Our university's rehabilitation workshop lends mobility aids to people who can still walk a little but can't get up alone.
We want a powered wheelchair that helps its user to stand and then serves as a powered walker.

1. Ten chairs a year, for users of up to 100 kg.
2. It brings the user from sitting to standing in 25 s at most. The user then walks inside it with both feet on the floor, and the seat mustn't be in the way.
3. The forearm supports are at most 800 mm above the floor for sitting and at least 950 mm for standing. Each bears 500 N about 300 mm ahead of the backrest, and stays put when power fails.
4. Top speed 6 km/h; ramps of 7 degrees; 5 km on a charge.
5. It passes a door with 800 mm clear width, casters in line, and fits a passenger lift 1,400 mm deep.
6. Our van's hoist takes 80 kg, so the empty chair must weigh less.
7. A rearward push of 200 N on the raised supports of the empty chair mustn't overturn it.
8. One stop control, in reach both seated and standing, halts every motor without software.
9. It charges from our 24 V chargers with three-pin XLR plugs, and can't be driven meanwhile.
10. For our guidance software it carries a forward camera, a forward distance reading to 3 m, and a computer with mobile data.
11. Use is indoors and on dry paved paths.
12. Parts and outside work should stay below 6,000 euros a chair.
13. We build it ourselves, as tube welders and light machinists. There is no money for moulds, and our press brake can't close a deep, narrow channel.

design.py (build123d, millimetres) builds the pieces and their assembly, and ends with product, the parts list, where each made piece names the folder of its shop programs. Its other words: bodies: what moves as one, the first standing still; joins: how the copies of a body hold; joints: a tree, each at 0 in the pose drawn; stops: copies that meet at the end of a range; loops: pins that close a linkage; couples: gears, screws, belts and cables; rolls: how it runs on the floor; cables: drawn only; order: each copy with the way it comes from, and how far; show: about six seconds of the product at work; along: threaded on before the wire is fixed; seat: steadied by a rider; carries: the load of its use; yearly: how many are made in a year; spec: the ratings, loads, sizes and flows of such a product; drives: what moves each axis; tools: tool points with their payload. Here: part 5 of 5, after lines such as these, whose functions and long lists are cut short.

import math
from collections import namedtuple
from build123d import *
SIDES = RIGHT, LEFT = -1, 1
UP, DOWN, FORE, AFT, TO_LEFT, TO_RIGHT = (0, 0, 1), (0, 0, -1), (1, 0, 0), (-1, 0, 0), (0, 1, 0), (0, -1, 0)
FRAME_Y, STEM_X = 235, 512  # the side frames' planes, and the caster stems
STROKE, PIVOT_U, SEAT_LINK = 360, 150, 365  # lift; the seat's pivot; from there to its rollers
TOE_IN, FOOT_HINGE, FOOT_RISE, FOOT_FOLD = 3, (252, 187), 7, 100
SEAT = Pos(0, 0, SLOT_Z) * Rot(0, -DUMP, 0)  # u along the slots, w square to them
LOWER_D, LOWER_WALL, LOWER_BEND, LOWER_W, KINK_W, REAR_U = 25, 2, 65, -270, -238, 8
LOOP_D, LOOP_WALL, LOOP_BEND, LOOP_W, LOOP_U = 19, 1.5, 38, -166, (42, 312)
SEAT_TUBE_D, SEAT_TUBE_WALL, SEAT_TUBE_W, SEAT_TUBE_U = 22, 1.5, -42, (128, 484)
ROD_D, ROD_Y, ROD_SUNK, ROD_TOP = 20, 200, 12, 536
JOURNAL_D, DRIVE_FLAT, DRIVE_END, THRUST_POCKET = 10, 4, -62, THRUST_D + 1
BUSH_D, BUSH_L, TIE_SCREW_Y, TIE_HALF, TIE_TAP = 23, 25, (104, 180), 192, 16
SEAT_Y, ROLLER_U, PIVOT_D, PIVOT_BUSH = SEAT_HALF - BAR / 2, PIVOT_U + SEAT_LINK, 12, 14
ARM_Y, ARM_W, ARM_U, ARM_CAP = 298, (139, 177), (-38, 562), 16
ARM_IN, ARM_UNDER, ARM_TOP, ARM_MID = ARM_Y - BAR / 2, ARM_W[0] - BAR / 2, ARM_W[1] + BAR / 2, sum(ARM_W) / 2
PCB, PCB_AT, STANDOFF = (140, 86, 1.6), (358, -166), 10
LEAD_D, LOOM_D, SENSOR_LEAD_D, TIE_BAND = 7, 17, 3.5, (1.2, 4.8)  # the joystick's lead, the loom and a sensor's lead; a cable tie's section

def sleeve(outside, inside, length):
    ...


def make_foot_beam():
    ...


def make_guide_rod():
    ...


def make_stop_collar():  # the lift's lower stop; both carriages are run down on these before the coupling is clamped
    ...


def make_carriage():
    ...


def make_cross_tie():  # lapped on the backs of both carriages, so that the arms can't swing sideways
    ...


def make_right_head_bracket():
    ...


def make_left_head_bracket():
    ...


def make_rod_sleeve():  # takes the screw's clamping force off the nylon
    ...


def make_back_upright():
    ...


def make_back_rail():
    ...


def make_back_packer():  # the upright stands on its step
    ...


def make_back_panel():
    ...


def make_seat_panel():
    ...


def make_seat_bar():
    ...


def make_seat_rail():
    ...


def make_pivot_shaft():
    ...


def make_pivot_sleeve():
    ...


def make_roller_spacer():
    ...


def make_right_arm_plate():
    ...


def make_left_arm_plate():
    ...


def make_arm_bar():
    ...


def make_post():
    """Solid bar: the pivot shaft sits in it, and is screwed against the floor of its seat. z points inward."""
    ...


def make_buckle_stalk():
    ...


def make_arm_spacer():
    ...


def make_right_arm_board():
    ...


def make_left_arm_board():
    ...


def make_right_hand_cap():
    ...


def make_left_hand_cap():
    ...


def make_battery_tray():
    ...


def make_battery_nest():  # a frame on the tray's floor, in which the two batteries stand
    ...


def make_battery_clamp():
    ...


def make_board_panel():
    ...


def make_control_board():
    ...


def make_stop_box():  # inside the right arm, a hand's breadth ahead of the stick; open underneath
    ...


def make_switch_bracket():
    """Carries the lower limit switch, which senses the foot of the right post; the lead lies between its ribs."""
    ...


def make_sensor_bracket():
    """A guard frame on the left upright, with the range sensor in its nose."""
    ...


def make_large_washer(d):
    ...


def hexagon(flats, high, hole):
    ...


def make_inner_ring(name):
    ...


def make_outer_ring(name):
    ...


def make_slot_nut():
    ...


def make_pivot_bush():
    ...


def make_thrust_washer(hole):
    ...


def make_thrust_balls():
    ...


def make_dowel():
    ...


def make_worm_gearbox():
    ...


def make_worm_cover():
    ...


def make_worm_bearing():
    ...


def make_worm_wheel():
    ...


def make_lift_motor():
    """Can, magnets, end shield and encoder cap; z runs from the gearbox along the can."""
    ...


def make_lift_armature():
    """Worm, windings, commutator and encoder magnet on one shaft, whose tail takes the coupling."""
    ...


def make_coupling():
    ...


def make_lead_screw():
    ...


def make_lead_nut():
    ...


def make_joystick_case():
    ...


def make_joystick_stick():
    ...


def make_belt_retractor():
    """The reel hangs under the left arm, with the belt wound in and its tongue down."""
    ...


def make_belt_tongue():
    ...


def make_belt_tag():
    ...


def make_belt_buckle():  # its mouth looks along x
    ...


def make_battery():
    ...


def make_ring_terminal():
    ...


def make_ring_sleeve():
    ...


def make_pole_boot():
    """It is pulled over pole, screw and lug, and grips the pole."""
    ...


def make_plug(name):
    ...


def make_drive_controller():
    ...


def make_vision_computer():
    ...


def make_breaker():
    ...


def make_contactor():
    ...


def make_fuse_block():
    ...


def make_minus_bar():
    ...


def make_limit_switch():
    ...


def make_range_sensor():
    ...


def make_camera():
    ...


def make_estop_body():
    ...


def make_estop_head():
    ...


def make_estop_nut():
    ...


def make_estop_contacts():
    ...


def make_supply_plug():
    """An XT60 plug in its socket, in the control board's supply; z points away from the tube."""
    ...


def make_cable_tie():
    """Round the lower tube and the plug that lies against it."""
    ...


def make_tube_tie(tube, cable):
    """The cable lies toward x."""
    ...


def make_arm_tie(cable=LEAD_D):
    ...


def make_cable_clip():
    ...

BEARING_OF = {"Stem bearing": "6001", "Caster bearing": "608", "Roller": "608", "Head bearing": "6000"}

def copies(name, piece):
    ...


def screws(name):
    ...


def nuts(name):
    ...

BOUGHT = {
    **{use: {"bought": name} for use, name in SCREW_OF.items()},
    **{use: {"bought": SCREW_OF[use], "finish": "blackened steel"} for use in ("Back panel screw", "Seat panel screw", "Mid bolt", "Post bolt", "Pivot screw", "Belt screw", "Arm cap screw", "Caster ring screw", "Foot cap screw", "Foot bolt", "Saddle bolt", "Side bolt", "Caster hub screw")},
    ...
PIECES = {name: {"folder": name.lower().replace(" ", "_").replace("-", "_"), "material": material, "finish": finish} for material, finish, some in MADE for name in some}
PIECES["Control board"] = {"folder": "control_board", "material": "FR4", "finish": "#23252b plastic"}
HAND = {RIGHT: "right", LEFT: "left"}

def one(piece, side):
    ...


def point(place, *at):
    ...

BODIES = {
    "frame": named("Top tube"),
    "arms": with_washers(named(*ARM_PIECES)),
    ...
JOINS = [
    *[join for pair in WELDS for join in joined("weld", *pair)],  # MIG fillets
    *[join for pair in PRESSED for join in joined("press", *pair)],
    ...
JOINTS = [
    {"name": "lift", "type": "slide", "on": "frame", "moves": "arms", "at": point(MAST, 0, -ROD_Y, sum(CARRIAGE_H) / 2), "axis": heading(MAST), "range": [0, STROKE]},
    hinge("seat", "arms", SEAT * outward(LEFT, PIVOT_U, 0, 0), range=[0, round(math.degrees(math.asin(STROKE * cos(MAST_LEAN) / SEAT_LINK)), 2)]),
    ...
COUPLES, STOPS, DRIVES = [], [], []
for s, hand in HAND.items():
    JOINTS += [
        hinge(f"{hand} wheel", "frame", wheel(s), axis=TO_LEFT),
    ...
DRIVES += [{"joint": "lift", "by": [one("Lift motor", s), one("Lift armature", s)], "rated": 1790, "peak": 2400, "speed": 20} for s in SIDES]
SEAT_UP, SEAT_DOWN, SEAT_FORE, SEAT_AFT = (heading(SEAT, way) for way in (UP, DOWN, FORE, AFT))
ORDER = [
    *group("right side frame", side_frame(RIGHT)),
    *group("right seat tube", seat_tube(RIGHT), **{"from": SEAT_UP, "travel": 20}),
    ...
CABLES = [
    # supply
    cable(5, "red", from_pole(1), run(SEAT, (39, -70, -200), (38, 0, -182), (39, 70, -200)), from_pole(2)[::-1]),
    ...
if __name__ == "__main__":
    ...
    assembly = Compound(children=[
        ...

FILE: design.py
        *copies("Foot beam", make_foot_beam()),  # Foot beam
        *screws("Beam screw"),  # Beam screw
        *copies("Beam dowel", make_dowel()),  # Beam dowel
        *copies("Guide rod", make_guide_rod()),  # Guide rod
        *screws("Rod foot screw"),  # Rod foot screw
        *copies("Stop collar", make_stop_collar()),  # Stop collar
        *copies("Rod sleeve", make_rod_sleeve()),  # Rod sleeve
        *screws("Rod head screw"),  # Rod head screw
        *copies("Worm gearbox", make_worm_gearbox()),  # Worm gearbox
        *copies("Worm gearbox cover", make_worm_cover()),  # Worm gearbox cover
        *copies("Worm wheel", make_worm_wheel()),  # Worm wheel
        *copies("Worm wheel bearing", make_worm_bearing()),  # Worm wheel bearing
        *copies("Lift motor", make_lift_motor()),  # Lift motor
        *copies("Lift armature", make_lift_armature()),  # Lift armature
        *copies("Motor coupling", make_coupling()),  # Motor coupling
        *screws("Worm gearbox screw"),  # Worm gearbox screw
        *copies("Thrust bearing seat", make_thrust_washer(JOURNAL_D + 1)),  # Thrust bearing seat
        *copies("Thrust bearing balls", make_thrust_balls()),  # Thrust bearing balls
        *copies("Thrust bearing washer", make_thrust_washer(JOURNAL_D)),  # Thrust bearing washer
        *copies("Lead screw", make_lead_screw()),  # Lead screw
        *copies("Lead nut", make_lead_nut()),  # Lead nut
        *screws("Lead nut screw"),  # Lead nut screw
        *copies("Head bearing inner", make_inner_ring(BEARING_OF["Head bearing"])),  # Head bearing inner
        *copies("Head bearing outer", make_outer_ring(BEARING_OF["Head bearing"])),  # Head bearing outer
        *copies("Carriage", make_carriage()),  # Carriage
        *copies("Guide bush", sleeve(BUSH_D, ROD_D, BUSH_L)),  # Guide bush
        *screws("End stop screw"),  # End stop screw
        *copies("End stop nut", hexagon(10, 5.2, 6)),  # End stop nut
        *copies("Cross tie", make_cross_tie()),  # Cross tie
        *screws("Cross tie screw"),  # Cross tie screw
        *copies("Right head bracket", make_right_head_bracket()),  # Right head bracket
        *copies("Left head bracket", make_left_head_bracket()),  # Left head bracket
        *screws("Head rail screw"),  # Head rail screw
        *screws("Head cheek screw"),  # Head cheek screw
        *copies("Head cheek nut", make_slot_nut()),  # Head cheek nut
        *screws("Head rear screw"),  # Head rear screw
        *copies("Head rear nut", make_slot_nut()),  # Head rear nut
        *copies("Back upright", make_back_upright()),  # Back upright
        *copies("Back rail", make_back_rail()),  # Back rail
        *screws("Back rail screw"),  # Back rail screw
        *copies("Back packer", make_back_packer()),  # Back packer
        *screws("Back bolt"),  # Back bolt
        *nuts("Back nut"),  # Back nut
        *copies("Back panel", make_back_panel()),  # Back panel
        *screws("Back panel screw"),  # Back panel screw
        *copies("Back panel nut", make_slot_nut()),  # Back panel nut
        *copies("Seat bar", make_seat_bar()),  # Seat bar
        *copies("Seat rail", make_seat_rail()),  # Seat rail
        *screws("Seat rail screw"),  # Seat rail screw
        *copies("Seat panel", make_seat_panel()),  # Seat panel
        *screws("Seat panel screw"),  # Seat panel screw
        *copies("Pivot bush", make_pivot_bush()),  # Pivot bush
        *copies("Pivot shaft", make_pivot_shaft()),  # Pivot shaft
        *copies("Pivot sleeve", make_pivot_sleeve()),  # Pivot sleeve
        *screws("Pivot screw"),  # Pivot screw
        *copies("Roller spacer", make_roller_spacer()),  # Roller spacer
        *copies("Roller inner", make_inner_ring(BEARING_OF["Roller"])),  # Roller inner
        *copies("Roller outer", make_outer_ring(BEARING_OF["Roller"])),  # Roller outer
        *screws("Roller screw"),  # Roller screw
        *copies("Right arm plate", make_right_arm_plate()),  # Right arm plate
        *copies("Left arm plate", make_left_arm_plate()),  # Left arm plate
        *screws("Arm plate screw"),  # Arm plate screw
        *copies("Arm bar", make_arm_bar()),  # Arm bar
        *screws("Arm bolt"),  # Arm bolt
        *nuts("Arm nut"),  # Arm nut
        *copies("Post", make_post()),  # Post
        *screws("Post bolt"),  # Post bolt
        *nuts("Post nut"),  # Post nut
        *copies("Arm spacer", make_arm_spacer()),  # Arm spacer
        *screws("Mid bolt"),  # Mid bolt
        *nuts("Mid nut"),  # Mid nut
        *copies("Right arm board", make_right_arm_board()),  # Right arm board
        *copies("Left arm board", make_left_arm_board()),  # Left arm board
        *screws("Arm board screw"),  # Arm board screw
        *copies("Arm board nut", make_slot_nut()),  # Arm board nut
        *copies("Right hand cap", make_right_hand_cap()),  # Right hand cap
        *copies("Left hand cap", make_left_hand_cap()),  # Left hand cap
        *screws("Arm cap screw"),  # Arm cap screw
        *copies("Joystick case", make_joystick_case()),  # Joystick case
        *copies("Joystick stick", make_joystick_stick()),  # Joystick stick
        *screws("Joystick screw"),  # Joystick screw
        *copies("Belt retractor", make_belt_retractor()),  # Belt retractor
        *copies("Belt tongue", make_belt_tongue()),  # Belt tongue
        *copies("Belt tag", make_belt_tag()),  # Belt tag
        *screws("Belt screw"),  # Belt screw
        *copies("Buckle stalk", make_buckle_stalk()),  # Buckle stalk
        *screws("Stalk bolt"),  # Stalk bolt
        *nuts("Stalk nut"),  # Stalk nut
        *copies("Belt buckle", make_belt_buckle()),  # Belt buckle
        *screws("Buckle screw"),  # Buckle screw
        *copies("Battery tray", make_battery_tray()),  # Battery tray
        *screws("Tray bolt"),  # Tray bolt
        *nuts("Tray nut"),  # Tray nut
        *copies("Battery nest", make_battery_nest()),  # Battery nest
        *copies("Battery", make_battery()),  # Battery
        *copies("Cable lug", make_ring_terminal()),  # Cable lug
        *copies("Lug sleeve", make_ring_sleeve()),  # Lug sleeve
        *screws("Pole screw"),  # Pole screw
        *copies("Pole boot", make_pole_boot()),  # Pole boot
        *copies("Battery clamp", make_battery_clamp()),  # Battery clamp
        *screws("Clamp bolt"),  # Clamp bolt
        *nuts("Clamp nut"),  # Clamp nut
        *copies("Drive controller", make_drive_controller()),  # Drive controller
        *copies("Vision computer", make_vision_computer()),  # Vision computer
        *copies("Motor plug", make_plug("Motor plug")),  # Motor plug
        *copies("Joystick plug", make_plug("Joystick plug")),  # Joystick plug
        *copies("Power plug", make_plug("Power plug")),  # Power plug
        *copies("Link plug", make_plug("Link plug")),  # Link plug
        *copies("Computer plug", make_plug("Computer plug")),  # Computer plug
        *copies("Camera plug", make_plug("Camera plug")),  # Camera plug
        *screws("Case screw"),  # Case screw
        *copies("Circuit breaker", make_breaker()),  # Circuit breaker
        *copies("Main contactor", make_contactor()),  # Main contactor
        *copies("Fuse block", make_fuse_block()),  # Fuse block
        *copies("Minus bar", make_minus_bar()),  # Minus bar
        *screws("Base screw"),  # Base screw
        *copies("Board panel", make_board_panel()),  # Board panel
        *copies("Standoff", hexagon(5.5, STANDOFF, 3)),  # Standoff
        *screws("Standoff screw"),  # Standoff screw
        *copies("Control board", make_control_board()),  # Control board
        *screws("Board screw"),  # Board screw
        *copies("Stop box", make_stop_box()),  # Stop box
        *screws("Stop box screw"),  # Stop box screw
        *copies("Stop box nut", make_slot_nut()),  # Stop box nut
        *copies("Stop body", make_estop_body()),  # Stop body
        *copies("Stop button", make_estop_head()),  # Stop button
        *copies("Stop nut", make_estop_nut()),  # Stop nut
        *copies("Stop contacts", make_estop_contacts()),  # Stop contacts
        *copies("Switch bracket", make_switch_bracket()),  # Switch bracket
        *screws("Switch bracket bolt"),  # Switch bracket bolt
        *nuts("Switch bracket nut"),  # Switch bracket nut
        *copies("Limit switch", make_limit_switch()),  # Limit switch
        *copies("Limit switch nut", hexagon(18, 6, 12)),  # Limit switch nut
        *copies("Sensor bracket", make_sensor_bracket()),  # Sensor bracket
        *screws("Sensor bracket screw"),  # Sensor bracket screw
        *copies("Range sensor", make_range_sensor()),  # Range sensor
        *copies("Camera", make_camera()),  # Camera
        *screws("Camera screw"),  # Camera screw
        *copies("Camera arm tie", make_arm_tie(SENSOR_LEAD_D)),  # Camera arm tie
        *copies("Camera leg tie", make_tube_tie(LOWER_D, SENSOR_LEAD_D)),  # Camera leg tie

        *copies("Supply plug", make_supply_plug()),  # Supply plug
        *copies("Cable tie", make_cable_tie()),  # Cable tie
        *copies("Arm tie", make_arm_tie()),  # Arm tie
        *copies("Leg tie", make_tube_tie(LOWER_D, LEAD_D)),  # Leg tie
        *copies("Loom tie", make_tube_tie(LOOP_D, LOOM_D)),  # Loom tie
        *copies("Seat tube tie", make_tube_tie(SEAT_TUBE_D, SENSOR_LEAD_D)),  # Seat tube tie
        *copies("Cable clip", make_cable_clip()),  # Cable clip
        *copies("Slot washer", make_large_washer(5)),  # Slot washer
        *copies("Pivot washer", make_large_washer(6)),  # Pivot washer
        *copies("Rod washer", make_large_washer(8)),  # Rod washer
    ])

product = {
    "name": "Smart wheelchair and walker",
    "yearly": 10,
    "pieces": PIECES | BOUGHT,
    "bodies": BODIES,
    "joins": JOINS,
    "joints": JOINTS,
    "stops": STOPS,
    "couples": COUPLES,
    "loops": [{"between": ["frame", f"{HAND[s]} roller"], "type": "slot", "at": point(SEAT, ROLLER_U, s * FRAME_Y, 0), "axis": TO_LEFT, "along": SEAT_FORE} for s in SIDES],
    "drives": DRIVES,
    "rolls": {"along": FORE, "wheels": [[f"{HAND[s]} {joint}", one(tyre_name, s)] for joint, tyre_name in (("wheel", "Drive tyre"), ("caster", "Caster tyre")) for s in SIDES]},
    "tools": [{"on": "Arm bar-2", "at": point(SEAT, 380, -ARM_Y, ARM_TOP), "payload_kg": 100}],  # the two arms share the user
    "carries": [{"on": ["Seat panel-1"], "newtons": 1000}],
    "seat": "Seat panel-1",
    "cables": CABLES,
    "order": ORDER,
    "show": [
        {"move": {"roll": -400}, "seconds": 1.2},
        {"move": {"right footplate": FOOT_FOLD, "left footplate": FOOT_FOLD}, "seconds": 0.8},
        {"move": {"lift": STROKE}, "seconds": 2},
        {"move": {"right fork": 180, "left fork": -180}, "seconds": 0.6},
        {"move": {"roll": 0}, "seconds": 1.2},
        {"move": {"lift": 0}, "seconds": 1.4},
    ],
    "spec": {
        "grams": 61000,
        "volts": 24,
        "loads": [{"on": "Arm bar-2", "newtons": 500, "way": DOWN, "at": point(SEAT, 380, -ARM_Y, ARM_TOP)}],  # half of the user, on each arm
    },
}
